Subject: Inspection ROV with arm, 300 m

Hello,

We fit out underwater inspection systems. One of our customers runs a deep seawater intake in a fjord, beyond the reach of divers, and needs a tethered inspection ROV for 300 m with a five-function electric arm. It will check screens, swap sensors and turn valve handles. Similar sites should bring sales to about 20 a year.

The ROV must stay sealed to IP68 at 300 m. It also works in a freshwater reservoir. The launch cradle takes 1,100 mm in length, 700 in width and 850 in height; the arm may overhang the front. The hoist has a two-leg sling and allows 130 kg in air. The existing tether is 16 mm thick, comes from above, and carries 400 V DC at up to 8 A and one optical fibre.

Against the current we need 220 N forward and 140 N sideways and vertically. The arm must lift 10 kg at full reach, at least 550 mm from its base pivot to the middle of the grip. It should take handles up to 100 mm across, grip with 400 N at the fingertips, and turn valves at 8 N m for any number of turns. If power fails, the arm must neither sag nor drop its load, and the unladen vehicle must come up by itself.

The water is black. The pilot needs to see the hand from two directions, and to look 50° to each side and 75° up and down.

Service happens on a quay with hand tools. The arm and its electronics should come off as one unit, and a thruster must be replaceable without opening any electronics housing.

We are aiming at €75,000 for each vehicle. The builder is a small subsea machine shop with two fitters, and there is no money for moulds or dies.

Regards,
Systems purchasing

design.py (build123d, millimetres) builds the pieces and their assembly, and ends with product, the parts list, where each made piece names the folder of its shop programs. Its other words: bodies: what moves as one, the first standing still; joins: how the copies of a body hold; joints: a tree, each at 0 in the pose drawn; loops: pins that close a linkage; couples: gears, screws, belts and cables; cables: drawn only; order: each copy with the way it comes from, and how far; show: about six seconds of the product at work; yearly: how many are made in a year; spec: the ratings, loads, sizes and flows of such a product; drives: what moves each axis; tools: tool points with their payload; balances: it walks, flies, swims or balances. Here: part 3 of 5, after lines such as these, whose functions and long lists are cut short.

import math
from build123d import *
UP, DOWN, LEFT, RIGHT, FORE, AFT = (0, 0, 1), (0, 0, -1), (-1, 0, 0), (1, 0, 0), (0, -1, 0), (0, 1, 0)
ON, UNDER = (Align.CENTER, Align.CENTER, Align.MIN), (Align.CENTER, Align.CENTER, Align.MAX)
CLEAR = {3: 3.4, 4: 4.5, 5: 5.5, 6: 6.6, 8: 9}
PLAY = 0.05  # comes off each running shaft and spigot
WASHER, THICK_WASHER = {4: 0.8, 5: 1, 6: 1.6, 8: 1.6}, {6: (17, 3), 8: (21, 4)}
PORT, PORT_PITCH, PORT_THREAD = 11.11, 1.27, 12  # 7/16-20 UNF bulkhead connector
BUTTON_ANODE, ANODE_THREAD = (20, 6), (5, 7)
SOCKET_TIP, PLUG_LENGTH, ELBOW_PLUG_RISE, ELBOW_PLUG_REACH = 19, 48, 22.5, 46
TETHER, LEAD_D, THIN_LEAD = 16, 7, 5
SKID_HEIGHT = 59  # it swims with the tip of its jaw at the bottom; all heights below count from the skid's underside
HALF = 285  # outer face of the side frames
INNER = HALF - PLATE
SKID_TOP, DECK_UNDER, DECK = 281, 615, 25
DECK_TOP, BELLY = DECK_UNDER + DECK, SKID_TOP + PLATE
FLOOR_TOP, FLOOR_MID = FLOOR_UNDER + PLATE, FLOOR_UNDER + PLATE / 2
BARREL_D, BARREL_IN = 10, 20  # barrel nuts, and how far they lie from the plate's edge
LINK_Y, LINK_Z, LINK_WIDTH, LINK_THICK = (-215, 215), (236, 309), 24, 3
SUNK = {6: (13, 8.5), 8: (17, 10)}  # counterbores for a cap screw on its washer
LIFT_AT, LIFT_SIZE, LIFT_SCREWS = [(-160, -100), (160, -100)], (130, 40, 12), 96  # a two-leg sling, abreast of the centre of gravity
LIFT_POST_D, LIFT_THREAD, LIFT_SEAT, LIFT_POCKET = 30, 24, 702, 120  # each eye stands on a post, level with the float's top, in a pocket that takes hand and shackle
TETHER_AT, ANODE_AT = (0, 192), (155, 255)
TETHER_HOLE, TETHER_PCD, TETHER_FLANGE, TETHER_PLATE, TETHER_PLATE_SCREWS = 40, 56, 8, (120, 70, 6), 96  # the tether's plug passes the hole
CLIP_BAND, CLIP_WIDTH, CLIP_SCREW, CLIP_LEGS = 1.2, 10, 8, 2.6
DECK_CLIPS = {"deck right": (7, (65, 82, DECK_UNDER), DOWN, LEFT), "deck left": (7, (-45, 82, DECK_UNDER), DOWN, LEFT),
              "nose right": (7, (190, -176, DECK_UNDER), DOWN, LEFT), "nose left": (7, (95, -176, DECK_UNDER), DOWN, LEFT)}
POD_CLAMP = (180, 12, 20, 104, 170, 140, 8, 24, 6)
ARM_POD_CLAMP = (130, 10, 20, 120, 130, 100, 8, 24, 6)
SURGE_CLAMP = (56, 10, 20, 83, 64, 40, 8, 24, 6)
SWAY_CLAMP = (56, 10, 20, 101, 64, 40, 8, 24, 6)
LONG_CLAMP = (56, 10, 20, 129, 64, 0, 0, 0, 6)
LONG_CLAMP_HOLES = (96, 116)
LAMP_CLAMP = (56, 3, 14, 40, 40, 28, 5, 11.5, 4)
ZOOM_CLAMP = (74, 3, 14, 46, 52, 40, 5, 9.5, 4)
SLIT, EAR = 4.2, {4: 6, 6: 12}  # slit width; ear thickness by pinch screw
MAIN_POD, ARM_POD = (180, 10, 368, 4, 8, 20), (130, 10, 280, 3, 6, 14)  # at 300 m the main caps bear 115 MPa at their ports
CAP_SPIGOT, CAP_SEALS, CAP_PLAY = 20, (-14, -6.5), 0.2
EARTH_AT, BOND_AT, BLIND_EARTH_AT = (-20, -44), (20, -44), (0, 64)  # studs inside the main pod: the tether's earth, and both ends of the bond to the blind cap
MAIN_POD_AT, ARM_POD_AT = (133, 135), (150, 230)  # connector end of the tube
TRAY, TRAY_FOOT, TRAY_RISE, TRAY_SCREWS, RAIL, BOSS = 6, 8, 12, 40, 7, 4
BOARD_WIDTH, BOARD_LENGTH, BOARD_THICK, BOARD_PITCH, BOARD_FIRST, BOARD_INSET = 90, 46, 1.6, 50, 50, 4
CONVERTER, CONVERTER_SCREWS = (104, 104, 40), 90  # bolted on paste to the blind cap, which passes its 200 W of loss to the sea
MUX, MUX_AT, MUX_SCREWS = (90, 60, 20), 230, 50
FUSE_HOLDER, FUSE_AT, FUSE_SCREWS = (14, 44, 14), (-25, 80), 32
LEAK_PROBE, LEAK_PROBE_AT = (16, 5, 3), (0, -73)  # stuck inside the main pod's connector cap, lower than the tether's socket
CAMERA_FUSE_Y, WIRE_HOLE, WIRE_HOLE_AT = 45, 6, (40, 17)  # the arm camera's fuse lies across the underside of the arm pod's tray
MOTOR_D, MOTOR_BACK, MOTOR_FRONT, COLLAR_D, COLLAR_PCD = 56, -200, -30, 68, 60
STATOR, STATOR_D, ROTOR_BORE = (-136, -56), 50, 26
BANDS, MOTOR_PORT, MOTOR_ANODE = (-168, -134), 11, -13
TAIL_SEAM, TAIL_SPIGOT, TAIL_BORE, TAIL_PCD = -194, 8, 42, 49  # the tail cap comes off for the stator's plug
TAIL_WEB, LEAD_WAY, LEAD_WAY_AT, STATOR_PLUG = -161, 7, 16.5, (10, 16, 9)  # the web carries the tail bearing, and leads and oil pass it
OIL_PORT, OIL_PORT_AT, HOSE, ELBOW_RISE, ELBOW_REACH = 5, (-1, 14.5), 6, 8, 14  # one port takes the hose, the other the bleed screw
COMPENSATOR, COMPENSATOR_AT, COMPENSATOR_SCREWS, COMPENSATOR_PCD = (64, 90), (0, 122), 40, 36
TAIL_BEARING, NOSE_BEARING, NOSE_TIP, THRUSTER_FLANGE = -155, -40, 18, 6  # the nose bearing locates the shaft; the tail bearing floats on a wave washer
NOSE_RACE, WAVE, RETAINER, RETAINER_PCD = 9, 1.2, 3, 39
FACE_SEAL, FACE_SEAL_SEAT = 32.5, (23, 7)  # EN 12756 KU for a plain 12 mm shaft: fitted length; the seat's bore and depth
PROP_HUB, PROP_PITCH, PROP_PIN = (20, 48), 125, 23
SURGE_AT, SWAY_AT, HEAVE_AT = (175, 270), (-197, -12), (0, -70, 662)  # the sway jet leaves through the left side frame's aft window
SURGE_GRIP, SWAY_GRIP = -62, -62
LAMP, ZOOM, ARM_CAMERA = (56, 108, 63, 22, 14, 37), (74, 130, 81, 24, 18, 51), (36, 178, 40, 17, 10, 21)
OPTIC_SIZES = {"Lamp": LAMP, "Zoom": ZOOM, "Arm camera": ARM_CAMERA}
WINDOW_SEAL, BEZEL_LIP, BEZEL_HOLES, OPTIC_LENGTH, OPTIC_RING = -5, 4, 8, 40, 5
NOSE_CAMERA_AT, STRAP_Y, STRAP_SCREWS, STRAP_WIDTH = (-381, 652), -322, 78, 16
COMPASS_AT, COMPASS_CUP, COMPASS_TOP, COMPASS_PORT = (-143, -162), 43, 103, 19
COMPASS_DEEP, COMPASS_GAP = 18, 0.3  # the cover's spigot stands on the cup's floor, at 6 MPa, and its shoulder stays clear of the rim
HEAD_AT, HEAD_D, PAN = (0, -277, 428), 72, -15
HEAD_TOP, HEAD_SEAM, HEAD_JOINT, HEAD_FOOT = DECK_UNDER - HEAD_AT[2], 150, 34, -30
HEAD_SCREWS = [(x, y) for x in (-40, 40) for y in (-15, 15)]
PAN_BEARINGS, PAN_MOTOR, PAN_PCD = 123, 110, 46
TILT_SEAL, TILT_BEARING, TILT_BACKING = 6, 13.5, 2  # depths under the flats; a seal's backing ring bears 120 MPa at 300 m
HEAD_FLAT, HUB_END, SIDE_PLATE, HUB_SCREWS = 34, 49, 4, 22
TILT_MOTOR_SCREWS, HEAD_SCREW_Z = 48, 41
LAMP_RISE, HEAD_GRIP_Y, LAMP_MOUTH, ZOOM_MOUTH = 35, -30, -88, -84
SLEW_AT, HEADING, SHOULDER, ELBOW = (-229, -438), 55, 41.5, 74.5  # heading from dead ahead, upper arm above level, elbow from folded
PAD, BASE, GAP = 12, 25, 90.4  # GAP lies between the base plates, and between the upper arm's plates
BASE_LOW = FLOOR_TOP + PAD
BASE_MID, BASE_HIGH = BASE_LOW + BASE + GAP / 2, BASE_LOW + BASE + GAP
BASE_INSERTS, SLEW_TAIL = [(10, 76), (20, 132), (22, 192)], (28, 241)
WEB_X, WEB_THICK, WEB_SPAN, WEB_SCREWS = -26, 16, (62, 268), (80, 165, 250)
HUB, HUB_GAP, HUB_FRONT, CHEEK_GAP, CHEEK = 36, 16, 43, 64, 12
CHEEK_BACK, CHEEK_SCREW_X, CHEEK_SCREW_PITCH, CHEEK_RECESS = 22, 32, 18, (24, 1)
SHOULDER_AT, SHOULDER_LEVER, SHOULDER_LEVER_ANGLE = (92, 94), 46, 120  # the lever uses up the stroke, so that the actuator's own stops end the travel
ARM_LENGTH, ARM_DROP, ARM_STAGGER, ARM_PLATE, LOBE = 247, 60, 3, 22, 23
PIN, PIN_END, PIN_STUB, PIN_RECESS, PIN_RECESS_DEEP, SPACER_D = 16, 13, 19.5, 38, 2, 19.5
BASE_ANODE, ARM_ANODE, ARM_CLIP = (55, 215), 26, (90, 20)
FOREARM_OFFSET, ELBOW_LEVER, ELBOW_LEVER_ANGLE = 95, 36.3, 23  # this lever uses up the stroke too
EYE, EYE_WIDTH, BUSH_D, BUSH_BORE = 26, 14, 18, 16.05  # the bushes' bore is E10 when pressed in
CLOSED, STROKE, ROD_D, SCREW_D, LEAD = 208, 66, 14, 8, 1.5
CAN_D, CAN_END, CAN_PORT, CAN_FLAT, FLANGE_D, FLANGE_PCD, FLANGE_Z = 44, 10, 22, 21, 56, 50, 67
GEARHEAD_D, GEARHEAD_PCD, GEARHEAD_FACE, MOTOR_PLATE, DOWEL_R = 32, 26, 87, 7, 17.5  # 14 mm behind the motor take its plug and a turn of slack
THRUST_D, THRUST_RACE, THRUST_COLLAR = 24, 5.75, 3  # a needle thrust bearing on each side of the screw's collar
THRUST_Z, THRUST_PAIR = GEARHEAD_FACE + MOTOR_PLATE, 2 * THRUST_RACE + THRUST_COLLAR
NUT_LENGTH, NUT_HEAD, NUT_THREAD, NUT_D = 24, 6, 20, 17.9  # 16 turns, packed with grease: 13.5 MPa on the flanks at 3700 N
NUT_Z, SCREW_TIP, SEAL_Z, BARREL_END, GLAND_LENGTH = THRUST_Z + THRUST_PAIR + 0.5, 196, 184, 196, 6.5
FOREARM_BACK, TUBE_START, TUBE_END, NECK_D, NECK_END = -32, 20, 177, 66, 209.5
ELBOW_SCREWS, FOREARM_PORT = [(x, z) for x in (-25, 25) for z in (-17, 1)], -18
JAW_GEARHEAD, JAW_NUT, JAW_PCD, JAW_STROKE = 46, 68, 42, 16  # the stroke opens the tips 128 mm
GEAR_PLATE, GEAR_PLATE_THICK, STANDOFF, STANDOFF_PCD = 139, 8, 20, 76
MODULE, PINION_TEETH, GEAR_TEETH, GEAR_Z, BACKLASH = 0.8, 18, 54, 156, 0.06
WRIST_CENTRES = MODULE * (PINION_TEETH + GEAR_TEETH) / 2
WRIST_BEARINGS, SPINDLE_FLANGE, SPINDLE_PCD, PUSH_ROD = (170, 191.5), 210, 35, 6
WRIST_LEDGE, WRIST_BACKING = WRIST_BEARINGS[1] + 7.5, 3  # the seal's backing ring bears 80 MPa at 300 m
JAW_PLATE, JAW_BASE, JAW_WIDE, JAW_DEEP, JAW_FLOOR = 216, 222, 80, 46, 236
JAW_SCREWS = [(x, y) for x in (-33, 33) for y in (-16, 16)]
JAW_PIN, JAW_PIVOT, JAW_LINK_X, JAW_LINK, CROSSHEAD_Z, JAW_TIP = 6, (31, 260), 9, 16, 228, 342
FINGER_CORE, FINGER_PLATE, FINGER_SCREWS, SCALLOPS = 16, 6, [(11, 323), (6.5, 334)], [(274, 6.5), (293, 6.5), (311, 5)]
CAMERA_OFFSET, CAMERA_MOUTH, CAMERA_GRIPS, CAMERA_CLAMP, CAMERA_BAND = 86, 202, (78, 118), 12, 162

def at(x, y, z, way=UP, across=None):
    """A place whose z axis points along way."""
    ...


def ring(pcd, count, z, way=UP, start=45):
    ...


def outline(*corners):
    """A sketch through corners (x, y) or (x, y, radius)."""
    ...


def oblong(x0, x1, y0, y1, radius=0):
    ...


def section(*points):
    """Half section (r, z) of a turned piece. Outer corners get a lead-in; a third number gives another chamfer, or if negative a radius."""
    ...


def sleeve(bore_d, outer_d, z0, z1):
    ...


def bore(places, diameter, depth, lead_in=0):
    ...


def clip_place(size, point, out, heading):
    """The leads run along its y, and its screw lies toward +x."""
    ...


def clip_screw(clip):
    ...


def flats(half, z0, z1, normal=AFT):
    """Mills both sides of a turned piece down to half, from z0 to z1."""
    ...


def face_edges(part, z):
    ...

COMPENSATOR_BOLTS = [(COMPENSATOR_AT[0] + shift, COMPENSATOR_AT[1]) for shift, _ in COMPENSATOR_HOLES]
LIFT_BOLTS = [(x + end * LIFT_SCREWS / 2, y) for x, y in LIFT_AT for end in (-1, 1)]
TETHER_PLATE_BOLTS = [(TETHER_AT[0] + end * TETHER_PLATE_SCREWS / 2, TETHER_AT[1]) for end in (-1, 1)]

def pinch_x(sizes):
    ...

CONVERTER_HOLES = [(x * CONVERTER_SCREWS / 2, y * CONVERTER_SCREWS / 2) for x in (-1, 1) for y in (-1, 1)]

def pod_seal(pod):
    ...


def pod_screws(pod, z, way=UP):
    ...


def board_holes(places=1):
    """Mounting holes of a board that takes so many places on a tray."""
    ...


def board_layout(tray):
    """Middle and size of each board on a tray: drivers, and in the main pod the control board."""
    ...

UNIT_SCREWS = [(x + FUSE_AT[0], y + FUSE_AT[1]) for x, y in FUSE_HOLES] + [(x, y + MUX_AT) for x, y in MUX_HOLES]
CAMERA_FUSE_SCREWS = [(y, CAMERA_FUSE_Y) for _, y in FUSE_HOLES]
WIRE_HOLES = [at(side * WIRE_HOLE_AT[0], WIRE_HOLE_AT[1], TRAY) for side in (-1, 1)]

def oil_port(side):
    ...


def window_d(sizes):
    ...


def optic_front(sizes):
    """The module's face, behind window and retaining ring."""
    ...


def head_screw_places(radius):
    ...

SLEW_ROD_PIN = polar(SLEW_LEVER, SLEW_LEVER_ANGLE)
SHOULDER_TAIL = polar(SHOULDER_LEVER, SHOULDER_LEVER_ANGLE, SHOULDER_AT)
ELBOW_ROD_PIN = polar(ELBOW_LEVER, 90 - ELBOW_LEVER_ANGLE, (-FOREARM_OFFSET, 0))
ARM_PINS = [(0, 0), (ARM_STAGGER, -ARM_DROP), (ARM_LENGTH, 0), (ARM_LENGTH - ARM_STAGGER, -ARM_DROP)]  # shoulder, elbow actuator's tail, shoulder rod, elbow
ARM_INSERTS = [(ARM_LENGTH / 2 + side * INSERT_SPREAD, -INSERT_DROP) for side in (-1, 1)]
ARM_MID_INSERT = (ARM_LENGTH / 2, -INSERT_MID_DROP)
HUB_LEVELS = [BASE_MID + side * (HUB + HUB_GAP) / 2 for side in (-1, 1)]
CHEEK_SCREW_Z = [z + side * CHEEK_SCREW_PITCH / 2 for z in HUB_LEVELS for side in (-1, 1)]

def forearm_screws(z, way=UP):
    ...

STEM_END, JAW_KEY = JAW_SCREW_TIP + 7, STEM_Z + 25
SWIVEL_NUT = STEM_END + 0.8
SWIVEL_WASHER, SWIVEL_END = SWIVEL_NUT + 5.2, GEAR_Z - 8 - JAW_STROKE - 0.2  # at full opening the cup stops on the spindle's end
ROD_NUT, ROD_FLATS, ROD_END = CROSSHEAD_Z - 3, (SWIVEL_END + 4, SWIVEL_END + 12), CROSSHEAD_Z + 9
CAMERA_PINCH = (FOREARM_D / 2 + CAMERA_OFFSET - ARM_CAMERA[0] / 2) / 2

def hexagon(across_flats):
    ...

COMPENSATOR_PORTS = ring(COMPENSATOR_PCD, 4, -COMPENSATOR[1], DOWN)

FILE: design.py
def make_socket(port=PORT, body=15, across_flats=19):
    """Wet-mate bulkhead connector; its contacts and guide pin are left out."""
    with BuildPart() as socket:
        revolve(section((0, -PORT_THREAD), (port / 2, -PORT_THREAD), (port / 2, 0), (body / 2, 0, 0), (body / 2, SOCKET_TIP), (0, SOCKET_TIP)))
        extrude(hexagon(across_flats), 7)
    return socket.part


def make_plug(lead=LEAD_D, body=15):
    """Moulded onto its lead, which runs in to the contacts."""
    tail, grip, sleeve_r = lead / 2 + 1.5, body / 2 - 0.2, body / 2 + 3.5
    with BuildPart() as plug:
        revolve(section((grip, 8), (sleeve_r, 8), (sleeve_r, 32, 1), (max(7, tail), 32), (tail, PLUG_LENGTH), (lead / 2, PLUG_LENGTH, 0), (lead / 2, SOCKET_TIP, 0), (grip, SOCKET_TIP, 0)))
    return plug.part


def make_vent_plug():
    """Opened to let off pressure, and to draw a test vacuum before a dive."""
    with BuildPart() as plug:
        revolve(section((0, -PORT_THREAD), (PORT / 2, -PORT_THREAD), (PORT / 2, 0), (5, 7), (5, 8), (8, 8), (8, 15, 1), (0, 15)))
        extrude(hexagon(19), 7)
    return plug.part


def make_elbow_plug():
    """Right-angle plug; its lead leaves toward +x."""
    low, high = 13, 2 * ELBOW_PLUG_RISE - 13
    with BuildPart() as plug:
        extrude(Pos(0, 0, low) * outline((-13, -13, 4), (26, -13, 4), (ELBOW_PLUG_REACH, -6), (ELBOW_PLUG_REACH, 6), (26, 13, 4), (-13, 13, 4)), high - low)
        fillet(face_edges(plug, high), 2)
        bore([at(0, 0, low, DOWN)], 14.6, SOCKET_TIP + 1 - low)
        bore([at(ELBOW_PLUG_REACH, 0, ELBOW_PLUG_RISE, RIGHT)], LEAD_D, ELBOW_PLUG_REACH)
    return plug.part


def make_penetrator():
    """Moulded right-angle cable entry, M8 x 1; its lead leaves toward +x."""
    with BuildPart() as entry:
        revolve(section((0, -4), (4, -4), (4, 0), (6, 0, 0), (6, 10, 1.5), (0, 10)))
        with Locations(at(0, 0, 5.5, RIGHT)):
            Cylinder(4, 12, align=ON)
    return entry.part

def make_earth_lug():
    with BuildPart() as lug:
        extrude(oblong(-4.5, 12, -4, 4, 2), 0.8)
        with Locations(at(7, 0, 2.2, RIGHT)):
            Cylinder(2.2, 7, align=ON)
        bore([at(0, 0, 0.8)], 4.3, 0.8)
    return lug.part


def make_depth_sensor():
    with BuildPart() as sensor:
        revolve(section((0, -PORT_THREAD), (PORT / 2, -PORT_THREAD), (PORT / 2, 0), (8, 0, 0), (8, 16, 1), (2, 16), (2, 10), (0, 10)))
        extrude(hexagon(19), 7)
    return sensor.part


def make_leak_probe():
    with BuildPart() as probe:
        Box(*LEAK_PROBE, align=ON)
        fillet(probe.edges().filter_by(Axis.Z), 1)
    return probe.part


def make_reflector_lamp():
    r = LAMP[5] / 2 - 0.1
    with BuildPart() as lamp:
        revolve(section((0, -OPTIC_LENGTH), (r, -OPTIC_LENGTH), (r, 0, 0), (r - 2.5, 0), (12.5, -12), (6, -20), (4, -20), (4, -13, -3.9), (0, -13)))
    return lamp.part


def make_camera_module(sizes):
    r = sizes[5] / 2 - 0.1
    with BuildPart() as module:
        revolve(section((0, -OPTIC_LENGTH), (r, -OPTIC_LENGTH), (r, 0, 0), (0.85 * r, 0), (0.8 * r, -3), (0.62 * r, -3), (0.5 * r, -7), (0.3 * r, -5), (0, -4.5)))
    return module.part


def make_stator():
    with BuildPart() as stator:
        revolve(sleeve(35, STATOR_D, *STATOR))
        revolve(sleeve(36, STATOR_D - 5, STATOR[0] - 5, STATOR[1] + 5))
    return stator.part


def make_grommet():
    """z = 0 lies on the tray."""
    r = (WIRE_HOLE - PLAY) / 2
    with BuildPart() as grommet:
        revolve(section((2, -TRAY, 0), (r, -TRAY), (r, 0, 0), (r + 1, 0, 0), (r + 1, 1), (2, 1)))
    return grommet.part


def make_stator_plug():
    """Both halves, mated; the half on the stator's leads lies on z = 0."""
    with BuildPart() as plug:
        Box(*STATOR_PLUG, align=ON)
    return plug.part


def make_gearmotor(length):
    """Brushless motor with Hall sensors on a planetary gearhead; z = 0 is the gearhead's face."""
    r = GEARHEAD_D / 2
    with BuildPart() as motor:
        revolve(section((0, -length), (r - 1, -length), (r - 1, -36), (r, -36), (r, 0), (7.99, 0), (7.99, 2), (3, 2, 0), (3, -6), (0, -6)))
        bore(ring(GEARHEAD_PCD, 4, 0), 3, 6)
    return motor.part


def make_gearmotor_shaft(length, keyed=False):
    with BuildPart() as shaft:
        revolve(section((0, -6), (3, -6), (3, length), (0, length)))
        if keyed:
            extrude(Pos(0, 0, GEAR_Z - GEAR_PLATE - 1) * oblong(0, 3.9, -1, 1), 10)
        else:
            extrude(Pos(0, 0, 2.5) * oblong(2.5, 4, -3, 3), length, mode=Mode.SUBTRACT)
    return shaft.part


def make_lead_screw(length):
    """Tr8 x 1.5 with a machined end and thrust collar; z = 0 lies on the gearhead."""
    collar, journal, r = MOTOR_PLATE + THRUST_RACE, MOTOR_PLATE + THRUST_PAIR - 0.5, THRUST_D / 2 - 0.25
    with BuildPart() as screw:
        revolve(section((0, 2.6), (5, 2.6), (5, collar), (r, collar), (r, collar + THRUST_COLLAR), (5, collar + THRUST_COLLAR), (5, journal), (SCREW_D / 2, journal), (SCREW_D / 2, length), (0, length)))
        with BuildSketch(Plane.XY.offset(2.6)):  # takes the gearhead's D shaft
            Circle(3.01)
            add(oblong(2.51, 4, -3, 3), mode=Mode.SUBTRACT)
        extrude(amount=12, mode=Mode.SUBTRACT)
    return screw.part


def make_lead_nut():
    """Its head guides it in the barrel; its M12 x 1 shank screws into the rod."""
    with BuildPart() as nut:
        revolve(section((SCREW_D / 2 + 0.05, 0), (NUT_D / 2, 0), (NUT_D / 2, NUT_HEAD), (6, NUT_HEAD), (6, NUT_LENGTH), (SCREW_D / 2 + 0.05, NUT_LENGTH)))
        bore(ring(13, 2, 0, DOWN, 0), 2, 3)  # for a pin spanner
    return nut.part


def make_pan_gearmotor():
    """z = 0 is its flange's face."""
    with BuildPart() as motor:
        revolve(section((0, -48), (16, -48), (16, -4), (28, -4), (28, 0), (4, 0, 0), (4, -6), (0, -6)))
        bore(ring(PAN_PCD, 3, 0), CLEAR[4], 4)
    return motor.part


def make_pan_shaft():
    with BuildPart() as shaft:
        revolve(section((0, -6), (4, -6), (4, 10.5), (0, 10.5)))
        flats(2, 4, 11)
    return shaft.part


def make_tilt_gearmotor():
    """Worm gearbox with a hollow output along x, hung from a bar on top."""
    bar = HEAD_JOINT + 12
    with BuildPart() as motor:
        extrude(Pos(0, 0, -14) * oblong(-15, 8, -13, 13, 5), 30)
        with Locations((-3.5, 0, 16)):
            Cylinder(11, bar - 16, align=ON)
        extrude(Pos(0, 0, bar) * oblong(-7, 7, -26.8, 26.8, 4), 3)
        bore([at(8, 0, 0, RIGHT)], 17, 23)
        bore([at(0, side * TILT_MOTOR_SCREWS / 2, bar + 3) for side in (-1, 1)], CLEAR[3], 3)
    return motor.part


def make_worm_output():
    with BuildPart() as output:
        revolve(section((6, -15), (8.5, -15), (8.5, 8), (10.5, 8), (10.5, 16), (6, 16)))
        bore([at(11, 0, 12, RIGHT)], 4, 6)
    return output.part


# ================================================================ where each copy stands, and how it gets there
PLACES, BODIES, JOINS, ORDER = {}, {"vehicle": []}, [], []
PLUGS, OPTICS, THRUSTERS, SCREW_DRIVES = {}, [], {}, {}
HERE, AFLOAT = Location(), Pos(0, 0, SKID_HEIGHT)
CONNECTORS = {  # each service has an insert of its own, so that no plug fits another's socket: socket, straight plug, right-angle plug, insert
    "motor": ("Bulkhead socket", "Plug", "Motor elbow plug", "3 power and 5 signal contacts, 600 V 15 A"),
    "lamp": ("Lamp socket", "Lamp plug", "Elbow plug", "2 contacts, 300 V 10 A"),
    "camera": ("Camera socket", "Video plug", None, "4 contacts, 300 V 5 A"),
    "zoom": ("Zoom socket", "Zoom plug", "Zoom elbow plug", "6 contacts, 300 V 5 A"),
    "head": ("Head socket", "Head plug", "Head elbow plug", "10 contacts, 300 V 5 A"),
    "link": ("Link socket", "Link plug", None, "2 power and 5 signal contacts, 300 V 15 A"),
    "forearm": ("Forearm socket", "Forearm pod plug", "Forearm plug", "16 contacts, 300 V 5 A"),
    "tether": ("Tether socket", "Tether plug", None, "2 power contacts 600 V 15 A, earth and one optical fibre")}


def service(user):
    kind = {"arm": "link", "compass": "camera", "zoom camera": "zoom"}.get(user, user.split()[-1])
    return kind if kind in CONNECTORS else "motor"


def aim(place, way):
    return tuple(round(v, 6) for v in (place * Pos(way)).position - place.position)


def spot(place, point=(0, 0, 0)):
    return tuple(round(v, 4) for v in (place * Pos(point)).position)


class Group:
    """A sub-assembly that is built aside, step by step, in its own coordinates."""

    def __init__(self, name, frame=HERE, body="vehicle"):
        self.name, self.frame, self.body, self.steps = name, frame, body, []

    def copy(self, piece, place=HERE, body=None):
        PLACES.setdefault(piece, []).append(AFLOAT * self.frame * place)
        name = f"{piece}-{len(PLACES[piece])}"
        BODIES.setdefault(body or self.body, []).append(name)
        return name

    def step(self, names, way, travel):
        """way is one direction, or a list of moves from the place outward."""
        how = {"path": [aim(self.frame, move) for move in way]} if isinstance(way, list) else {"from": aim(self.frame, way), "travel": travel}
        self.steps.append({"put": names, **(how if self.steps else {})})

    def put(self, piece, place=HERE, come=None, travel=60, body=None, **joins):
        """One copy; it comes along its own z axis unless told otherwise."""
        name = self.copy(piece, place, body)
        self.step([name], come or aim(place, UP), travel)
        JOINS.extend([name, other, kind] for kind, other in joins.items())
        return name

    def each(self, piece, places, travel=None, body=None, come=None):
        """Screws and the like; those that come the same way share a step."""
        ways = {}
        for place in places:
            ways.setdefault(come or aim(place, UP), []).append(self.copy(piece, place, body))
        for way, names in ways.items():
            self.step(names, way, travel or (int(piece.rpartition("x")[2]) + 2 if "screw M" in piece else 30))

    def washered(self, screw, places):
        """Screws that bear on plastic have a washer."""
        size = int(screw.rpartition("M")[2].partition("x")[0])
        self.each(f"Washer M{size}", places, 20)
        self.each(screw, [place * Pos(0, 0, WASHER[size]) for place in places])

    def anode(self, place):
        self.put("Button anode", place, travel=15)
        self.each("Button screw M5x12", [place * Pos(0, 0, BUTTON_ANODE[1])])

    def clips(self, clips, screw="Cap screw M4x20", frame=HERE):
        for clip in clips:
            self.put(f"P-clip {clip[0]}", frame * clip_place(*clip), travel=20)
        self.washered(screw, [frame * clip_screw(clip) * Pos(0, 0, CLIP_LEGS) for clip in clips])

    def bearing(self, size, place, come, shaft_body, housing_body, travel=60):
        rings = [self.copy(f"Bearing {size} inner ring", place, shaft_body), self.copy(f"Bearing {size} outer ring", place, housing_body)]
        self.step(rings, come, travel)
        return rings

    def motor(self, name, place, shaft_body, come, travel=100, turn=0):
        parts = [self.copy(name, place), self.copy(name + " shaft", place * Rot(0, 0, turn), shaft_body)]
        self.step(parts, come, travel)
        return parts

    def socket(self, place, user):
        return self.put(CONNECTORS[service(user)][0], place, travel=15), self.frame * place

    def plug(self, label, socket, turn=None):
        """A straight plug, or with turn a right-angle one; PLUGS keeps where its lead leaves, and how far it runs inside."""
        name, place, user = socket[0], self.frame.inverse() * socket[1] * Rot(0, 0, turn or 0), label.removeprefix("pod ")
        piece = "Camera plug" if user == "arm camera" else CONNECTORS[service(user)][1 if turn is None else 2]
        self.put(piece, place, travel=13, press=name)  # its locking sleeve screws onto the socket
        end, inside = (Pos(0, 0, PLUG_LENGTH), PLUG_LENGTH - SOCKET_TIP) if turn is None else (at(ELBOW_PLUG_REACH, 0, ELBOW_PLUG_RISE, RIGHT), ELBOW_PLUG_REACH)
        PLUGS[label] = self.body, self.frame * place * end, inside

    def hose_elbow(self, label, port, heading):
        """It swivels until its hose leaves along heading, which counts in the vehicle."""
        ahead = aim((self.frame * port).inverse(), heading)
        place = port * Rot(0, 0, math.degrees(math.atan2(ahead[1], ahead[0])))
        self.put("Hose elbow", place, travel=8)
        PLUGS[label] = self.body, self.frame * place * at(ELBOW_REACH, 0, ELBOW_RISE, RIGHT), ELBOW_REACH - 6

    def link_bushes(self, side, z, plate):
        for y in LINK_Y:
            self.put("Threaded bush", at(side * INNER, y, z, (-side, 0, 0)), travel=25, press=plate)

    def take(self, other, come=UP, travel=200):
        ORDER.append({"group": other.name, "steps": other.steps})
        self.step(["@" + other.name], come, travel)

    def part(self, name, body=None):
        return Group(f"{self.name} {name}", self.frame, body or self.body)


def seat(rings, shaft, housing):
    JOINS.extend([[rings[0], shaft, "press"], [rings[1], housing, "press"]])


def clamp_place(point, foot, slit):
    return at(*point, tuple(Vector(foot).cross(Vector(slit))), slit)


def clamp_feet(place, sizes, through):
    return [place * at(side * sizes[5] / 2, -sizes[3] - through, 0, FORE) for side in (-1, 1)]


def pinch(group, place, sizes, *clamp_and_held):
    screw = sizes[8]
    fit, name = (group.washered, "Cap screw M6x30") if screw == 6 else (group.each, "Cap screw M4x16")
    fit(name, [place * at(pinch_x(sizes), EAR[screw] + SLIT / 2, 0, AFT)])
    if clamp_and_held:
        JOINS.append([*clamp_and_held, "clamp"])


def build_optic(name, frame, body, kind, insert):
    sizes = OPTIC_SIZES[kind]
    optic = Group(name, frame, body)
    optic.housing = optic.put(f"{kind} housing")
    optic.port = optic.socket(at(0, 0, -sizes[1], DOWN), name)
    optic.put(insert, Pos(0, 0, optic_front(sizes)), travel=70)
    optic.put(f"{kind} retaining ring", Pos(0, 0, optic_front(sizes)), travel=30)
    window = optic.part("window")
    window.put(f"{kind} window")
    window.put(f"O-ring {window_d(sizes) - 4}x2", Pos(0, 0, WINDOW_SEAL), travel=10)
    optic.take(window, UP, 20)
    optic.put(f"{kind} bezel", travel=30)
    OPTICS.append((body, frame, sizes))
    return optic


def build_thruster(name, frame, propeller="Propeller"):
    """Full of oil, which the compensator keeps 0.5 bar above the sea: the face seal sees no more than that, and weeps outward."""
    thruster = Group(name, frame)
    thruster.housing = thruster.put("Thruster body")
    stator = thruster.put("Thruster stator", travel=150, glue=thruster.housing)
    thruster.put("Stator plug", at(0, 0, TAIL_WEB, DOWN), glue=thruster.housing)
    end = thruster.part("tail")
    end.put("Thruster tail")
    end.put("O-ring 38x2", Pos(0, 0, TAIL_SEAM + TAIL_SPIGOT / 2), travel=10)
    thruster.port = end.socket(at(MOTOR_PORT, 0, MOTOR_BACK, DOWN), name)
    end.anode(at(MOTOR_ANODE, 0, MOTOR_BACK, DOWN))
    thruster.take(end, DOWN, 30)
    thruster.each("Cap screw M3x12", ring(TAIL_PCD, 4, MOTOR_BACK, DOWN))
    thruster.put("Wave washer", Pos(0, 0, TAIL_BEARING - WAVE), travel=170)
    runner = thruster.part("runner")
    shaft = runner.put("Thruster shaft", body=name)
    runner.put("Bearing retainer", Pos(0, 0, NOSE_BEARING - RETAINER), travel=115)
    front = runner.bearing("6002", Pos(0, 0, NOSE_BEARING), UP, name, "vehicle", 110)
    runner.put("Circlip 15", Pos(0, 0, NOSE_BEARING + NOSE_RACE), travel=10, body=name)
    cap = thruster.part("nose")
    nose = cap.put("Thruster nose")
    seat(front, shaft, nose)
    cap.put("O-ring 47x2", Pos(0, 0, MOTOR_FRONT - 5), DOWN, 10)
    runner.take(cap, UP, 110)
    runner.each("Cap screw M3x8", ring(RETAINER_PCD, 3, NOSE_BEARING - RETAINER, DOWN, 0))
    rotor = runner.put("Thruster rotor", Pos(0, 0, STATOR[0]), DOWN, 110, name, glue=shaft)
    JOINS.append([runner.bearing("6900", Pos(0, 0, TAIL_BEARING), DOWN, name, "vehicle")[0], shaft, "press"])
    thruster.take(runner, UP, 170)
    seal = [thruster.copy("Face seal " + part, Pos(0, 0, PROP_HUB[0] - FACE_SEAL), body) for part, body in (("seat", "vehicle"), ("head", name))]
    thruster.step(seal, UP, 80)
    seat(seal[::-1], shaft, nose)
    thruster.put("Duct", travel=100)
    thruster.each("Cap screw M4x20", ring(COLLAR_PCD, 4, MOTOR_FRONT + THRUSTER_FLANGE + 6))
    thruster.put("Dowel 3x22", at(-11, 0, PROP_PIN, RIGHT), travel=20, body=name, press=shaft)
    thruster.put(propeller, travel=70, body=name)
    thruster.put("Thick washer M8", Pos(0, 0, PROP_HUB[1]), body=name)
    thruster.put("Lock nut M8", Pos(0, 0, PROP_HUB[1] + THICK_WASHER[8][1]), body=name)
    THRUSTERS[name] = frame, stator, rotor
    return thruster


LEFT_SURGE_TURN = 270  # a right-angle plug keeps this lead out of the sway thruster's inlet
HOSES = {"right surge": (-1, LEFT, RIGHT), "sway": (-1, AFT, FORE), "heave": (1, AFT, FORE), "left surge": (1, RIGHT, LEFT)}  # port, and the way out of thruster and compensator


def fit_thruster(group, name, frame, place, piece, sizes, feet, propeller="Propeller"):
    thruster, place = build_thruster(name, frame, propeller), frame.inverse() * place
    pinch(thruster, place, sizes, thruster.put(piece, place, DOWN, 180), thruster.housing)
    for z in BANDS[::-1]:
        thruster.put("O-ring 54x2", Pos(0, 0, z), DOWN, z - MOTOR_BACK + 4)
    side, heading, _ = HOSES[name]
    thruster.hose_elbow(name + " oil", oil_port(side), heading)
    thruster.put("Bleed screw", oil_port(-side), travel=8)
    thruster.plug(name, thruster.port, LEFT_SURGE_TURN if name == "left surge" else None)
    group.take(thruster, DOWN, 180)
    group.washered(*feet)


def fit_lug(group, place, screw):
    """The toothed washer bites through the anodising."""
    group.put("Earth lock washer", place, travel=10)
    group.put("Earth lug", place * Pos(0, 0, 0.5), travel=10)
    group.each(screw, [place * Pos(0, 0, 1.3)])


ANODE_STUD = 6  # which screw of the main pod's cap takes the anode's wire


def fit_pod_seals(group, pod):
    for z in CAP_SEALS[::-1]:
        group.put(f"O-ring {pod_seal(pod) - 5}x3", Pos(0, 0, z), DOWN, CAP_SPIGOT + z + 3)


def build_pod(name, pod, tray, ports, frame):
    inside, main, thick = Group(name + " electronics", frame), pod is MAIN_POD, pod[5]
    cap = inside.put(f"{name} connector cap")
    fit_pod_seals(inside, pod)
    sockets = {user: inside.socket(at(x, y, thick), user) for user, (x, y) in ports.items() if user not in ("vent", "depth sensor")}
    inside.put("Vent plug", at(*ports["vent"], thick), travel=15)
    if main:
        inside.put("Depth sensor", at(*ports["depth sensor"], thick), travel=15)
        inside.put("Leak probe", at(*LEAK_PROBE_AT, 0, DOWN), travel=25, glue=cap)
        for stud in (EARTH_AT, BOND_AT):
            fit_lug(inside, at(*stud, 0, DOWN), "Cap screw M4x8")
    shelf = at(0, tray[2], 0, AFT)
    plate = inside.put(f"{name} tray", shelf, DOWN)
    inside.each("Cap screw M4x14", [shelf * at(side * TRAY_SCREWS / 2, TRAY_FOOT, TRAY + TRAY_RISE / 2, AFT) for side in (-1, 1)])
    if main:
        inside.put("Fuse holder", shelf * at(*FUSE_AT, 0, DOWN))
        inside.put("Fibre multiplexer", shelf * at(0, MUX_AT, 0, DOWN))
    else:
        inside.put("Camera fuse holder", shelf * at(0, CAMERA_FUSE_Y, 0, DOWN, AFT))
        for hole in WIRE_HOLES:
            inside.put("Grommet", shelf * hole, travel=10, glue=plate)
    inside.each("Countersunk screw M4x12", [shelf * at(x, y, TRAY) for x, y in (UNIT_SCREWS if main else CAMERA_FUSE_SCREWS)])
    for middle, places in board_layout(tray):
        board = shelf * at(0, middle, TRAY + BOSS)
        inside.put("Control board" if places > 1 else "Driver board" if main else "Arm driver board", board)
        inside.each("Button screw M3x8", [board * at(x, y, BOARD_THICK) for x, y in board_holes(places)])
    group, screw = Group(name, frame), "Cap screw M4x30" if main else "Cap screw M3x20"
    group.housing, group.ports = group.put(f"{name} tube"), sockets
    group.take(inside, UP, tray[1] + 20)
    heads = pod_screws(pod, thick)
    if main:
        fit_lug(group, heads.pop(ANODE_STUD), screw)
    group.each(screw, heads)
    blind = Group(name + " blind end", frame * at(0, 0, -pod[2], DOWN))
    blind.put(f"{name} blind cap")
    fit_pod_seals(blind, pod)
    if main:
        fit_lug(blind, at(*BLIND_EARTH_AT, 0, DOWN), "Cap screw M4x8")
        blind.put("Power converter", at(0, 0, 0, DOWN))
        blind.each("Cap screw M4x50", [at(x, y, -CONVERTER[2], DOWN) for x, y in CONVERTER_HOLES])
    else:
        blind.anode(at(0, 0, thick))
    group.take(blind, DOWN, 60)
    heads = pod_screws(pod, -pod[2] - thick, DOWN)
    if main:  # bonds the tube to the blind cap as well
        group.put("Serrated washer", heads[ANODE_STUD], travel=10)
        heads[ANODE_STUD] = heads[ANODE_STUD] * Pos(0, 0, 0.5)
    group.each(screw, heads)
    return group


def fit_pod(group, pod, sizes, axis, stations, screw, through):
    places = [clamp_place((x, *axis), DOWN, AFT) for x in stations]
    clamps = [group.put(f"{pod.name} clamp", place, UP) for place in places]
    group.washered(screw, [p for place in places for p in clamp_feet(place, sizes, through)])
    group.take(pod, RIGHT, 420)
    for place, clamp in zip(places, clamps):
        pinch(group, place, sizes, clamp, pod.housing)


def fit_screw_drive(group, name, face, screw, plate, nut):
    """Lead screw in its thrust bearings, then the gearmotor on its plate; face is the gearhead's z."""
    turning, place = name + " screw", Pos(0, 0, face)
    cartridge = group.part("cartridge", turning)
    spindle = cartridge.put(screw, place)
    for z, come in ((MOTOR_PLATE, DOWN), (MOTOR_PLATE + THRUST_RACE + THRUST_COLLAR, UP)):
        cartridge.put("Needle thrust bearing", place * Pos(0, 0, z), come, 110, group.body)
    group.take(cartridge, DOWN, 130)
    drive = group.part("motor")
    drive.put(plate, place)
    motor = drive.motor("Actuator gearmotor", place, turning, DOWN)
    drive.each("Countersunk screw M3x12", ring(GEARHEAD_PCD, 4, face + MOTOR_PLATE))
    group.take(drive, DOWN, 40)
    SCREW_DRIVES[name] = dict(frame=group.frame, motor=motor, pair=[spindle, nut])


def build_actuator(name, tail, tip, pin_axis, barrel_piece="Actuator barrel", lead=UP):
    way = Vector(tip) - Vector(tail)
    actuator = Group(name + " actuator", at(*tail, tuple(way), tuple(Vector(pin_axis).cross(way))), name + " actuator")
    out, moving = Pos(0, 0, way.length - CLOSED), name + " rod"
    barrel = actuator.put(barrel_piece)
    actuator.put("Rod seal 14x22x5", Pos(0, 0, SEAL_Z), press=barrel)
    actuator.put("Gland bush")
    actuator.put("Dowel 3x10", Pos(DOWEL_R, 0, THRUST_Z - 5.5), DOWN, press=barrel)
    rod = actuator.put("Actuator rod", out, travel=110, body=moving)
    actuator.put("Eye bush", out * at(0, -EYE_WIDTH / 2, CLOSED, AFT), travel=20, body=moving, press=rod)
    nut = actuator.put("Lead nut", out * Pos(0, 0, NUT_Z), DOWN, 130, moving, glue=rod)
    fit_screw_drive(actuator, name, GEARHEAD_FACE, "Lead screw", "Motor plate", nut)
    back = actuator.part("can")
    can, entry = back.put("Motor can"), at(CAN_FLAT, 0, CAN_PORT, RIGHT, lead)
    back.put("O-ring 38x2", Pos(0, 0, FLANGE_Z + 4.5), travel=10)
    back.put("Eye bush", at(0, -EYE_WIDTH / 2, 0, AFT), travel=20, press=can)
    back.put("Cable entry", entry, travel=10)
    actuator.take(back, DOWN, 80)
    actuator.each("Cap screw M3x12", ring(FLANGE_PCD, 4, FLANGE_Z - 5, DOWN))
    PLUGS[name] = actuator.body, actuator.frame * entry * at(12, 0, 5.5, RIGHT), 0
    SCREW_DRIVES[name].update(tail=tail, tip=tip, pin=pin_axis, out=way.length - CLOSED)
    return actuator


def pin_screws(group, places, length):
    group.each("Thick washer M6", places)
    group.each(f"Button screw M6x{length}", [p * Pos(0, 0, THICK_WASHER[6][1]) for p in places])


def fit_cheek(group, piece, place, pivot, screws, screw, hand, come=None):
    """place has its z axis pointing outward; the mirrored cheek's y runs the other way."""
    cheek = group.put(piece, place, come)
    group.each(screw, [place * at(x, hand * y, CHEEK) for x, y in screws])
    group.put("Flanged bush 16x18x12", place * at(pivot[0], hand * pivot[1], CHEEK), press=cheek)


ARM = Pos(*SLEW_AT, 0) * Rot(0, 0, HEADING - 90)  # x along the arm, z up
UPPER = ARM * at(SHOULDER_AT[0], 0, SHOULDER_AT[1], FORE) * Rot(0, 0, SHOULDER)  # the plates' own x and y; z is the pins' axis
FOREARM = UPPER * Pos(*ARM_PINS[3], 0) * Rot(0, 0, ELBOW) * at(0, -FOREARM_OFFSET, 0, LEFT, FORE)
HEAD, COMPASS = Pos(HEAD_AT), Pos(*COMPASS_AT, DECK_UNDER - COMPASS_TOP - COMPASS_CUP) * Rot(0, 0, -20)
PANNED = HEAD * Rot(0, 0, PAN)
ACROSS = aim(UPPER, UP)
FINGERS = {"outer": HERE, "inner": Rot(0, 0, 180)}


def build_jaw():
    jaw = Group("jaw", FOREARM, "wrist")
    jaw.put("Jaw head")
    slider = jaw.part("crosshead", "crosshead")
    jaw.crosshead = slider.put("Crosshead")
    for side, turn in FINGERS.items():
        slider.put("Jaw link", turn * at(JAW_LINK_X, 0, JAW_PIVOT[1] - JAW_LINK / 2, AFT, UP), UP, body=side + " link")
        slider.put("Dowel 6x14", turn * at(JAW_LINK_X, -7, JAW_PIVOT[1] - JAW_LINK, AFT), press=jaw.crosshead)
    jaw.take(slider, UP, 60)
    for side, turn in FINGERS.items():
        finger = Group(side + " finger", FOREARM * turn, side + " finger")
        finger.put("Finger core", at(0, 0, 0, FORE))
        for piece, way, across in (("Finger plate", FORE, RIGHT), ("Finger plate mirrored", AFT, LEFT)):
            finger.put(piece, at(0, way[1] * FINGER_CORE / 2, 0, way, across))
            finger.each("Countersunk screw M4x12", [at(x, way[1] * (FINGER_CORE / 2 + FINGER_PLATE), z, way) for x, z in FINGER_SCREWS])
        jaw.take(finger, UP, 100)
        for piece, x, grip, body in (("Link pin", JAW_LINK_X, FINGER_CORE + 2 * FINGER_PLATE, finger.body), ("Finger pin", JAW_PIVOT[0], JAW_DEEP, "wrist")):
            place = turn * at(x, 0, JAW_PIVOT[1], AFT, DOWN)
            jaw.put(piece, place, body=body)
            jaw.each("Clip 5", [place * Pos(0, 0, z) for z in (grip / 2 + 0.15, -grip / 2 - 0.85)], 12, body, UP)
    shaft = jaw.part("spindle")
    jaw.spindle = shaft.put("Wrist spindle")
    shaft.put("Rod seal 6x12x4", Pos(0, 0, JAW_PLATE - 4.5), press=jaw.spindle)
    shaft.put("Jaw plate", Pos(0, 0, JAW_PLATE))
    shaft.each("Countersunk screw M4x12", ring(SPINDLE_PCD, 4, JAW_BASE))
    swivel = shaft.part("swivel", "jaw nut")
    rod = swivel.put("Push rod", body="crosshead", glue=jaw.crosshead)
    swivel.put("Nut M6", Pos(0, 0, SWIVEL_NUT), DOWN, body="crosshead", glue=rod)
    swivel.put("Washer M6", Pos(0, 0, SWIVEL_WASHER), travel=140, body="crosshead")
    swivel.put("Thrust washer", Pos(0, 0, SWIVEL_WASHER + WASHER[6]), travel=140)
    cup = swivel.put("Swivel cup", travel=150)
    jaw.stem = swivel.put("Swivel stem", come=DOWN, glue=cup)
    jaw.nut = swivel.put("Lead nut", Pos(0, 0, JAW_NUT), DOWN, glue=jaw.stem)
    shaft.take(swivel, DOWN, 100)
    shaft.put("Thin nut M6", Pos(0, 0, ROD_NUT), travel=20, body="crosshead", glue=rod)
    jaw.take(shaft, DOWN, 30)
    jaw.each("Cap screw M5x14", [at(x, y, JAW_PLATE, DOWN) for x, y in JAW_SCREWS])
    return jaw


def build_forearm():
    forearm = Group("forearm", FOREARM, "forearm")
    housing = forearm.put("Wrist housing")
    forearm.put("O-ring 88x2", Pos(0, 0, TUBE_END - 5), DOWN, 10)
    rear, front = [[forearm.copy(f"Bearing 71805 {race} ring", Pos(0, 0, z), body) for race, body in (("inner", "wrist"), ("outer", "forearm"))] for z in WRIST_BEARINGS]
    forearm.step(front, UP, 60)
    forearm.put("Seal backing ring", Pos(0, 0, WRIST_LEDGE))
    forearm.put("Shaft seal 28x40x7", Pos(0, 0, WRIST_LEDGE + WRIST_BACKING), press=housing)
    forearm.put("Pinion bearing", Pos(WRIST_CENTRES, 0, TUBE_END - 9.8), DOWN, press=housing)
    jaw = build_jaw()
    forearm.take(jaw, UP, 160)  # pressed by the jaw head; a tube anvil backs the front inner ring through the empty rear seat
    forearm.step(rear, DOWN, 120)  # a flat sleeve presses both rings at once, with jaw head and housing both backed
    for rings in (rear, front):
        seat(rings, jaw.spindle, housing)
    forearm.put("Key 4x4x10", at(7.5, 0, GEAR_Z + 7, RIGHT, UP), [(4, 0, 0), (0, 0, -30)], body="wrist")
    forearm.put("Wrist gear", Pos(0, 0, GEAR_Z), DOWN, 110, "wrist")
    forearm.put("Slotted nut M20", Pos(0, 0, GEAR_Z - 6), DOWN, 100, "wrist", glue=jaw.spindle)
    forearm.each("Standoff M4x20", ring(STANDOFF_PCD, 3, TUBE_END - 10, DOWN, 60))

    drives = forearm.part("drives")
    plate = drives.put("Gear plate", Pos(0, 0, GEAR_PLATE))
    motor_place, half_tooth = Pos(WRIST_CENTRES, 0, GEAR_PLATE), 180 / PINION_TEETH
    _, shaft = drives.motor("Wrist gearmotor", motor_place, "wrist pinion", DOWN, turn=half_tooth)
    drives.each("Countersunk screw M3x12", [motor_place * p for p in ring(GEARHEAD_PCD, 4, GEAR_PLATE_THICK)])
    drives.put("Wrist pinion", Pos(WRIST_CENTRES, 0, GEAR_Z - 2) * Rot(0, 0, half_tooth), body="wrist pinion", glue=shaft)
    drives.put("Jaw barrel", come=DOWN, travel=100, glue=plate)
    forearm.take(drives, DOWN, 110)
    forearm.each("Cap screw M4x16", ring(STANDOFF_PCD, 3, GEAR_PLATE, DOWN, 60))
    forearm.put("Dowel 4x8", at(-4.5, 0, JAW_KEY, LEFT), travel=15, body="jaw nut", press=jaw.stem)
    fit_screw_drive(forearm, "jaw", JAW_GEARHEAD, "Jaw screw", "Jaw motor plate", jaw.nut)
    forearm.each("Cap screw M3x12", ring(JAW_PCD, 4, JAW_GEARHEAD, DOWN, 0))

    forearm.housing = forearm.put("Forearm tube", come=DOWN, travel=200)
    forearm.each("Cap screw M3x12", forearm_screws(TUBE_END + 6))
    grips = [forearm.put("Camera clamp", Pos(0, 0, z), DOWN, 150) for z in CAMERA_GRIPS[::-1]]
    forearm.put("Camera saddle", Pos(0, 0, sum(CAMERA_GRIPS) / 2), RIGHT)
    camera = build_optic("arm camera", FOREARM * Pos(CAMERA_OFFSET, 0, CAMERA_MOUTH), "forearm", "Arm camera", "Arm camera module")
    camera.put("Camera band", Pos(0, 0, CAMERA_BAND - CAMERA_MOUTH), DOWN, 180, glue=camera.housing)
    forearm.take(camera, UP, 160)
    forearm.each("Cap screw M4x20", [at(CAMERA_PINCH, 10, z, AFT) for z in CAMERA_GRIPS])
    JOINS.extend([grip, held, "clamp"] for grip in grips for held in (forearm.housing, camera.housing))
    forearm.plug("arm camera", camera.port)
    back = forearm.part("cap")
    back.put("Forearm cap")
    back.put("O-ring 88x2", Pos(0, 0, TUBE_START + 5), travel=10)
    port = back.socket(at(0, CHEEK_GAP / 2, FOREARM_PORT, AFT, LEFT), "forearm")
    forearm.take(back, DOWN, 70)
    forearm.each("Cap screw M3x12", forearm_screws(TUBE_START - 6, DOWN))

    pin = at(ELBOW_ROD_PIN[0], 0, ELBOW_ROD_PIN[1], AFT)
    fit_cheek(forearm, "Elbow cheek", at(0, -CHEEK_GAP / 2, 0, FORE), (-FOREARM_OFFSET, 0), ELBOW_SCREWS, "Countersunk screw M5x20", 1)
    forearm.put("Short pin", pin, travel=20)
    forearm.put("Short spacer", pin * Rot(180, 0, 0), AFT, 90)
    forearm.take(build_actuator("elbow", spot(UPPER, (*ARM_PINS[1], 0)), spot(FOREARM * pin), ACROSS), AFT, 80)
    forearm.put("Short spacer", pin)
    fit_cheek(forearm, "Elbow cheek mirrored", at(0, CHEEK_GAP / 2, 0, AFT), (-FOREARM_OFFSET, 0), ELBOW_SCREWS, "Countersunk screw M5x20", -1)
    forearm.plug("forearm", port, 15)
    return forearm


ARM_CLIPS = {name: (size, (ARM_CLIP[0] - size / 2 - CLIP_SCREW, ARM_CLIP[1], side * GAP / 2), (0, 0, -side), (0, -side, 0)) for name, size, side in (("near plate", 7, 1), ("far plate", 10, -1))}


def build_arm_plate(name, place):
    side = Group(name, UPPER * place, "upper arm")
    plate = side.put("Arm plate")
    for piece, point in [("Large foam insert", p) for p in ARM_INSERTS] + [("Small foam insert", ARM_MID_INSERT)]:
        side.put(piece, Pos(*point, 0), glue=plate)
    side.frame = UPPER
    side.clips([ARM_CLIPS[name]], "Cap screw M4x14")
    return side

def build_arm():
    block = Group("slew block", ARM, "slew block")
    lower = block.put("Slew hub", Pos(0, 0, HUB_LEVELS[0]))
    block.put("Flanged bush 16x18x17", at(0, 0, HUB_LEVELS[0] - HUB / 2, DOWN), press=lower)
    block.anode(at(HUB_FRONT, 0, HUB_LEVELS[0], RIGHT))
    rod_pin = block.put("Dowel 16x60", Pos(*SLEW_ROD_PIN, BASE_MID - 30), press=lower)
    block.take(build_actuator("slew", (SLEW_AT[0] + SLEW_TAIL[0], SLEW_AT[1] + SLEW_TAIL[1], BASE_MID), spot(ARM, (*SLEW_ROD_PIN, BASE_MID)), UP, "Slew barrel", DOWN), UP, 80)
    upper = block.put("Slew hub", Pos(0, 0, HUB_LEVELS[1]), press=rod_pin)
    block.put("Flanged bush 16x18x17", at(0, 0, HUB_LEVELS[1] + HUB / 2), press=upper)
    screws, pin = [(CHEEK_SCREW_X, z) for z in CHEEK_SCREW_Z], at(SHOULDER_TAIL[0], 0, SHOULDER_TAIL[1], FORE)
    fit_cheek(block, "Shoulder cheek mirrored", at(0, CHEEK_GAP / 2, 0, AFT), SHOULDER_AT, screws, "Countersunk screw M6x25", -1, RIGHT)
    block.put("Short pin", pin, travel=20)
    block.put("Short spacer", pin * Rot(180, 0, 0), FORE, 90)
    block.take(build_actuator("shoulder", spot(ARM * pin), spot(UPPER, (*ARM_PINS[2], 0)), ACROSS), FORE, 80)
    block.put("Short spacer", pin)
    fit_cheek(block, "Shoulder cheek", at(0, -CHEEK_GAP / 2, 0, FORE), SHOULDER_AT, screws, "Countersunk screw M6x25", 1)

    def base_plate(z):
        plate = arm.put("Base plate", Pos(0, 0, z), travel=60)
        for x, y in BASE_INSERTS:
            arm.put("Base foam insert", Pos(x, y, z), glue=plate)

    arm, tail = Group("arm", Pos(*SLEW_AT, 0)), at(*SLEW_TAIL, BASE_MID)
    base_plate(BASE_LOW)
    arm.put("Long pin", tail, travel=30)
    arm.put("Long spacer", tail * Rot(180, 0, 0), UP, 120)
    arm.take(block, UP, 120)
    arm.put("Long spacer", tail, travel=70)
    arm.put("Base web", at(WEB_X, 0, BASE_MID, RIGHT), UP, 120)
    base_plate(BASE_HIGH)
    arm.anode(at(*BASE_ANODE, BASE_HIGH + BASE))
    arm.each("Button screw M8x45", [at(WEB_X, y, z, way) for z, way in ((BASE_HIGH + BASE, UP), (BASE_LOW, DOWN)) for y in WEB_SCREWS])
    pin_screws(arm, [at(*SLEW_TAIL, BASE_HIGH + BASE), at(*SLEW_TAIL, BASE_LOW, DOWN)], 20)
    arm.put("Slew pin", Pos(0, 0, BASE_HIGH + BASE), travel=150)
    arm.put("Thick washer M8", at(0, 0, BASE_LOW, DOWN))
    arm.each("Button screw M8x16", [at(0, 0, BASE_LOW - THICK_WASHER[8][1], DOWN), at(0, 0, BASE_HIGH + BASE + 4)])

    arm.frame, arm.body, outside = UPPER, "upper arm", GAP / 2 + ARM_PLATE - PIN_RECESS_DEEP
    far = build_arm_plate("far plate", Pos(ARM_LENGTH, 0, -GAP / 2) * Rot(0, 180, 0))
    far.each("Long pin", [at(x, y, 0) for x, y in ARM_PINS[:3]])
    far.put("Elbow pin", at(*ARM_PINS[3], 0), travel=30)
    pin_screws(far, [at(x, y, -outside, DOWN) for x, y in ARM_PINS], 16)
    far.each("Long spacer", [at(x, y, 0, DOWN) for x, y in ARM_PINS[1:3]], 120, come=UP)
    arm.take(far, DOWN, 140)
    arm.take(build_forearm(), UP, 140)
    arm.each("Long spacer", [at(x, y, 0) for x, y in ARM_PINS[1:3]], 70)
    near = build_arm_plate("near plate", Pos(0, 0, GAP / 2))
    near.anode(at(ARM_LENGTH / 2, ARM_ANODE, GAP / 2, DOWN))
    arm.take(near, UP, 40)
    pin_screws(arm, [at(x, y, outside) for x, y in ARM_PINS], 16)
    return arm


def build_head():
    head = Group("camera head", PANNED, "pan")
    housing = head.put("Pan housing")
    head.put("Shaft seal 22x35x7", Pos(0, 0, HEAD_SEAM - 8.5), press=housing)
    neck = head.put("Head neck", Rot(0, 0, -PAN), body="vehicle")
    for z in (PAN_BEARINGS + 7, PAN_BEARINGS):
        seat(head.bearing("71804", Pos(0, 0, z), DOWN, "vehicle", "pan", 120), neck, housing)
    head.put("Slotted nut M20", Pos(0, 0, PAN_BEARINGS - 6), DOWN, 120, "vehicle", glue=neck)
    head.put("Pan spacer", come=DOWN, travel=120)
    head.motor("Pan gearmotor", Pos(0, 0, PAN_MOTOR), "vehicle", DOWN, 120, -PAN)
    head.each("Cap screw M4x25", ring(PAN_PCD, 3, PAN_MOTOR - 4, DOWN))

    foot = head.part("foot")
    housing, axle = foot.put("Tilt housing"), at(0, 0, 0, RIGHT, UP)
    foot.put("O-ring 60x2", Pos(0, 0, HEAD_JOINT + 15), travel=10)
    port = foot.socket(at(0, 0, HEAD_FOOT, DOWN), "head")
    foot.step([foot.copy("Tilt gearmotor"), foot.copy("Tilt gearmotor output", axle, "tilt")], UP, 80)
    foot.each("Cap screw M3x8", [at(0, side * TILT_MOTOR_SCREWS / 2, HEAD_JOINT + 15) for side in (-1, 1)])
    shaft = foot.put("Tilt shaft", axle, travel=100, body="tilt")
    foot.each("Set screw M4x5", [at(12, 0, 10.4)], body="tilt")
    for way in (LEFT, RIGHT):
        side = at(0, 0, 0, way)
        seat(foot.bearing("6801", side * Pos(0, 0, HEAD_FLAT - TILT_BEARING), way, "tilt", "pan"), shaft, housing)
        foot.put("Tilt backing ring", side * Pos(0, 0, HEAD_FLAT - TILT_SEAL - TILT_BACKING))
        foot.put("Shaft seal 12x24x6", side * Pos(0, 0, HEAD_FLAT - TILT_SEAL), press=housing)
        foot.put("Tilt washer", side * Pos(0, 0, HEAD_FLAT + 0.1), body="tilt")
    head.take(foot, DOWN, 60)
    head.each("Button screw M4x8", head_screw_places(HEAD_D / 2))
    head.plug("head", port, 240)

    lamps = [(z, "Lamp", "Reflector lamp", f"{level} lamp") for z, level in ((LAMP_RISE, "upper"), (-LAMP_RISE, "lower"))]
    for way, piece, sizes, mouth, optics in ((LEFT, "Lamp carrier", LAMP_CLAMP, LAMP_MOUTH, lamps), (RIGHT, "Zoom carrier", ZOOM_CLAMP, ZOOM_MOUTH, [(0, "Zoom", "Zoom camera module", "zoom camera")])):
        wing, x = head.part(piece.lower(), "tilt"), way[0] * (HUB_END + SIDE_PLATE + sizes[3])
        wing.put("Tilt hub", at(way[0] * HUB_END, 0, 0, way, UP))
        wing.put(piece, at(way[0] * HUB_END, 0, 0, way))
        wing.each("Countersunk screw M4x12", [at(way[0] * (HUB_END + SIDE_PLATE), side * HUB_SCREWS / 2, 0, way) for side in (-1, 1)])
        for z, kind, insert, name in optics:
            place = clamp_place((x, HEAD_GRIP_Y, z), (-way[0], 0, 0), DOWN if z < 0 else UP)
            clamp = wing.put(f"{kind} clamp", place, way)
            wing.each("Button screw M5x12", clamp_feet(place, sizes, SIDE_PLATE))
            optic = build_optic(name, PANNED * at(x, mouth, z, FORE), "tilt", kind, insert)
            wing.take(optic, FORE, 160)
            pinch(wing, place, sizes, clamp, optic.housing)
            wing.plug(name, optic.port, 135 if kind == "Lamp" else 90)
        head.take(wing, way, 30)
        head.each("Set screw M5x10", [at(way[0] * (HUB_END - 7), 0, 15.4)], body="tilt")
    return head


def build_compass():
    compass = Group("compass", COMPASS)
    cup = compass.put("Compass cup")
    compass.plug("compass", compass.socket(at(COMPASS_PORT, 0, 0, DOWN), "compass"))
    compass.put("Compass module", Pos(0, 0, COMPASS_CUP - COMPASS_DEEP), glue=cup)
    cover = compass.part("cover")
    cover.put("Compass cover", Pos(0, 0, COMPASS_CUP))
    cover.put("O-ring 60x2", Pos(0, 0, COMPASS_CUP - 12.5), DOWN, 10)
    compass.take(cover, UP, 70)
    compass.each("Button screw M3x10", [Rot(0, 0, a) * at(37, 0, COMPASS_CUP - 5, RIGHT) for a in (0, 120, 240)])
    return compass


def barrel_nuts(group, rows, z):
    group.each("Barrel nut", [at(side * (INNER - BARREL_IN), y, z) for side in (-1, 1) for y in rows])


def side_place(side):
    return at(INNER if side > 0 else -HALF, 0, 0, RIGHT)


MAIN_POD_Z, ARM_POD_Z = BELLY + POD_CLAMP[3], FLOOR_TOP + ARM_POD_CLAMP[3]
MAIN_POD_FRAME, ARM_POD_FRAME = at(*MAIN_POD_AT, MAIN_POD_Z, RIGHT), at(*ARM_POD_AT, ARM_POD_Z, RIGHT)


def build_top():
    top = Group("top deck")
    top.put("Top deck", Pos(0, 0, DECK_UNDER))
    top.each("Lift plate", [Pos(x, y, DECK_UNDER - LIFT_SIZE[2]) for x, y in LIFT_AT], come=DOWN)
    top.each("Cap screw M8x35", [at(x, y, DECK_UNDER - LIFT_SIZE[2], DOWN) for x, y in LIFT_BOLTS])
    top.each("Lift post", [Pos(x, y, DECK_UNDER) for x, y in LIFT_AT], 60)
    top.each("Thin nut M12", [at(x, y, DECK_UNDER - LIFT_SIZE[2], DOWN) for x, y in LIFT_AT])
    top.each("Eye bolt", [Pos(x, y, LIFT_SEAT) for x, y in LIFT_AT])
    top.clips(DECK_CLIPS.values())
    top.take(build_compass(), DOWN, 30)
    top.washered("Cap screw M8x35", [at(*COMPASS_AT, DECK_TOP - SUNK[8][1])])
    top.put("Tether plate", Pos(*TETHER_AT, DECK_UNDER - TETHER_PLATE[2]), DOWN)
    top.each("Cap screw M6x30", [at(x, y, DECK_UNDER - TETHER_PLATE[2], DOWN) for x, y in TETHER_PLATE_BOLTS])
    oil = Group("compensator", Pos(*COMPENSATOR_AT, DECK_UNDER))
    oil.put("Compensator")
    for (name, (*_, heading)), k in zip(HOSES.items(), (0, 3, 2, 1)):
        oil.hose_elbow("compensator " + name, COMPENSATOR_PORTS[k], heading)
    top.take(oil, DOWN, 30)
    top.washered("Cap screw M6x30", [at(x, y, DECK_TOP - SUNK[6][1]) for x, y in COMPENSATOR_BOLTS])
    under = DECK_UNDER - LONG_CLAMP[2]
    feet = "Cap screw M8x40", [at(HEAVE_AT[0], HEAVE_AT[1] + y, under, DOWN) for y in LONG_CLAMP_HOLES]
    fit_thruster(top, "heave", at(*HEAVE_AT), clamp_place((*HEAVE_AT[:2], under + LONG_CLAMP[2] / 2), AFT, RIGHT), "Long clamp", LONG_CLAMP, feet)
    z = DECK_UNDER - SWAY_CLAMP[3]
    place = clamp_place((SWAY_AT[0] - SWAY_GRIP, SWAY_AT[1], z), UP, FORE)
    fit_thruster(top, "sway", at(*SWAY_AT, z, LEFT, DOWN), place, "Sway clamp", SWAY_CLAMP, ("Cap screw M8x35", clamp_feet(place, SWAY_CLAMP, DECK - SUNK[8][1])))
    for side, name in ((-1, "left surge"), (1, "right surge")):
        x, z = side * SURGE_AT[0], DECK_UNDER - SURGE_CLAMP[3]
        place = clamp_place((x, SURGE_AT[1] + SURGE_GRIP, z), UP, (-side, 0, 0))
        fit_thruster(top, name, at(x, SURGE_AT[1], z, AFT, UP), place, "Surge clamp", SURGE_CLAMP, ("Cap screw M8x35", clamp_feet(place, SURGE_CLAMP, DECK - SUNK[8][1])), "Propeller" if side < 0 else "Propeller left-hand")
    top.take(build_head(), DOWN, 60)
    for x, y in HEAD_SCREWS:
        top.put("Cap screw M6x25", HEAD * at(x, y, HEAD_TOP - 5, DOWN), [(0, 0, -27), (3 * x, 0, 0), (0, -200, 0)])
    camera = build_optic("nose camera", at(0, *NOSE_CAMERA_AT, FORE), "vehicle", "Lamp", "Low-light camera module")
    camera.plug("nose camera", camera.port)
    top.take(camera, UP, 60)
    strap = at(0, STRAP_Y, NOSE_CAMERA_AT[1], FORE)
    top.put("Camera strap", strap, UP, clamp=camera.housing)
    top.each("Cap screw M6x40", [strap * at(side * STRAP_SCREWS / 2, 8, 0, AFT) for side in (-1, 1)])
    return top
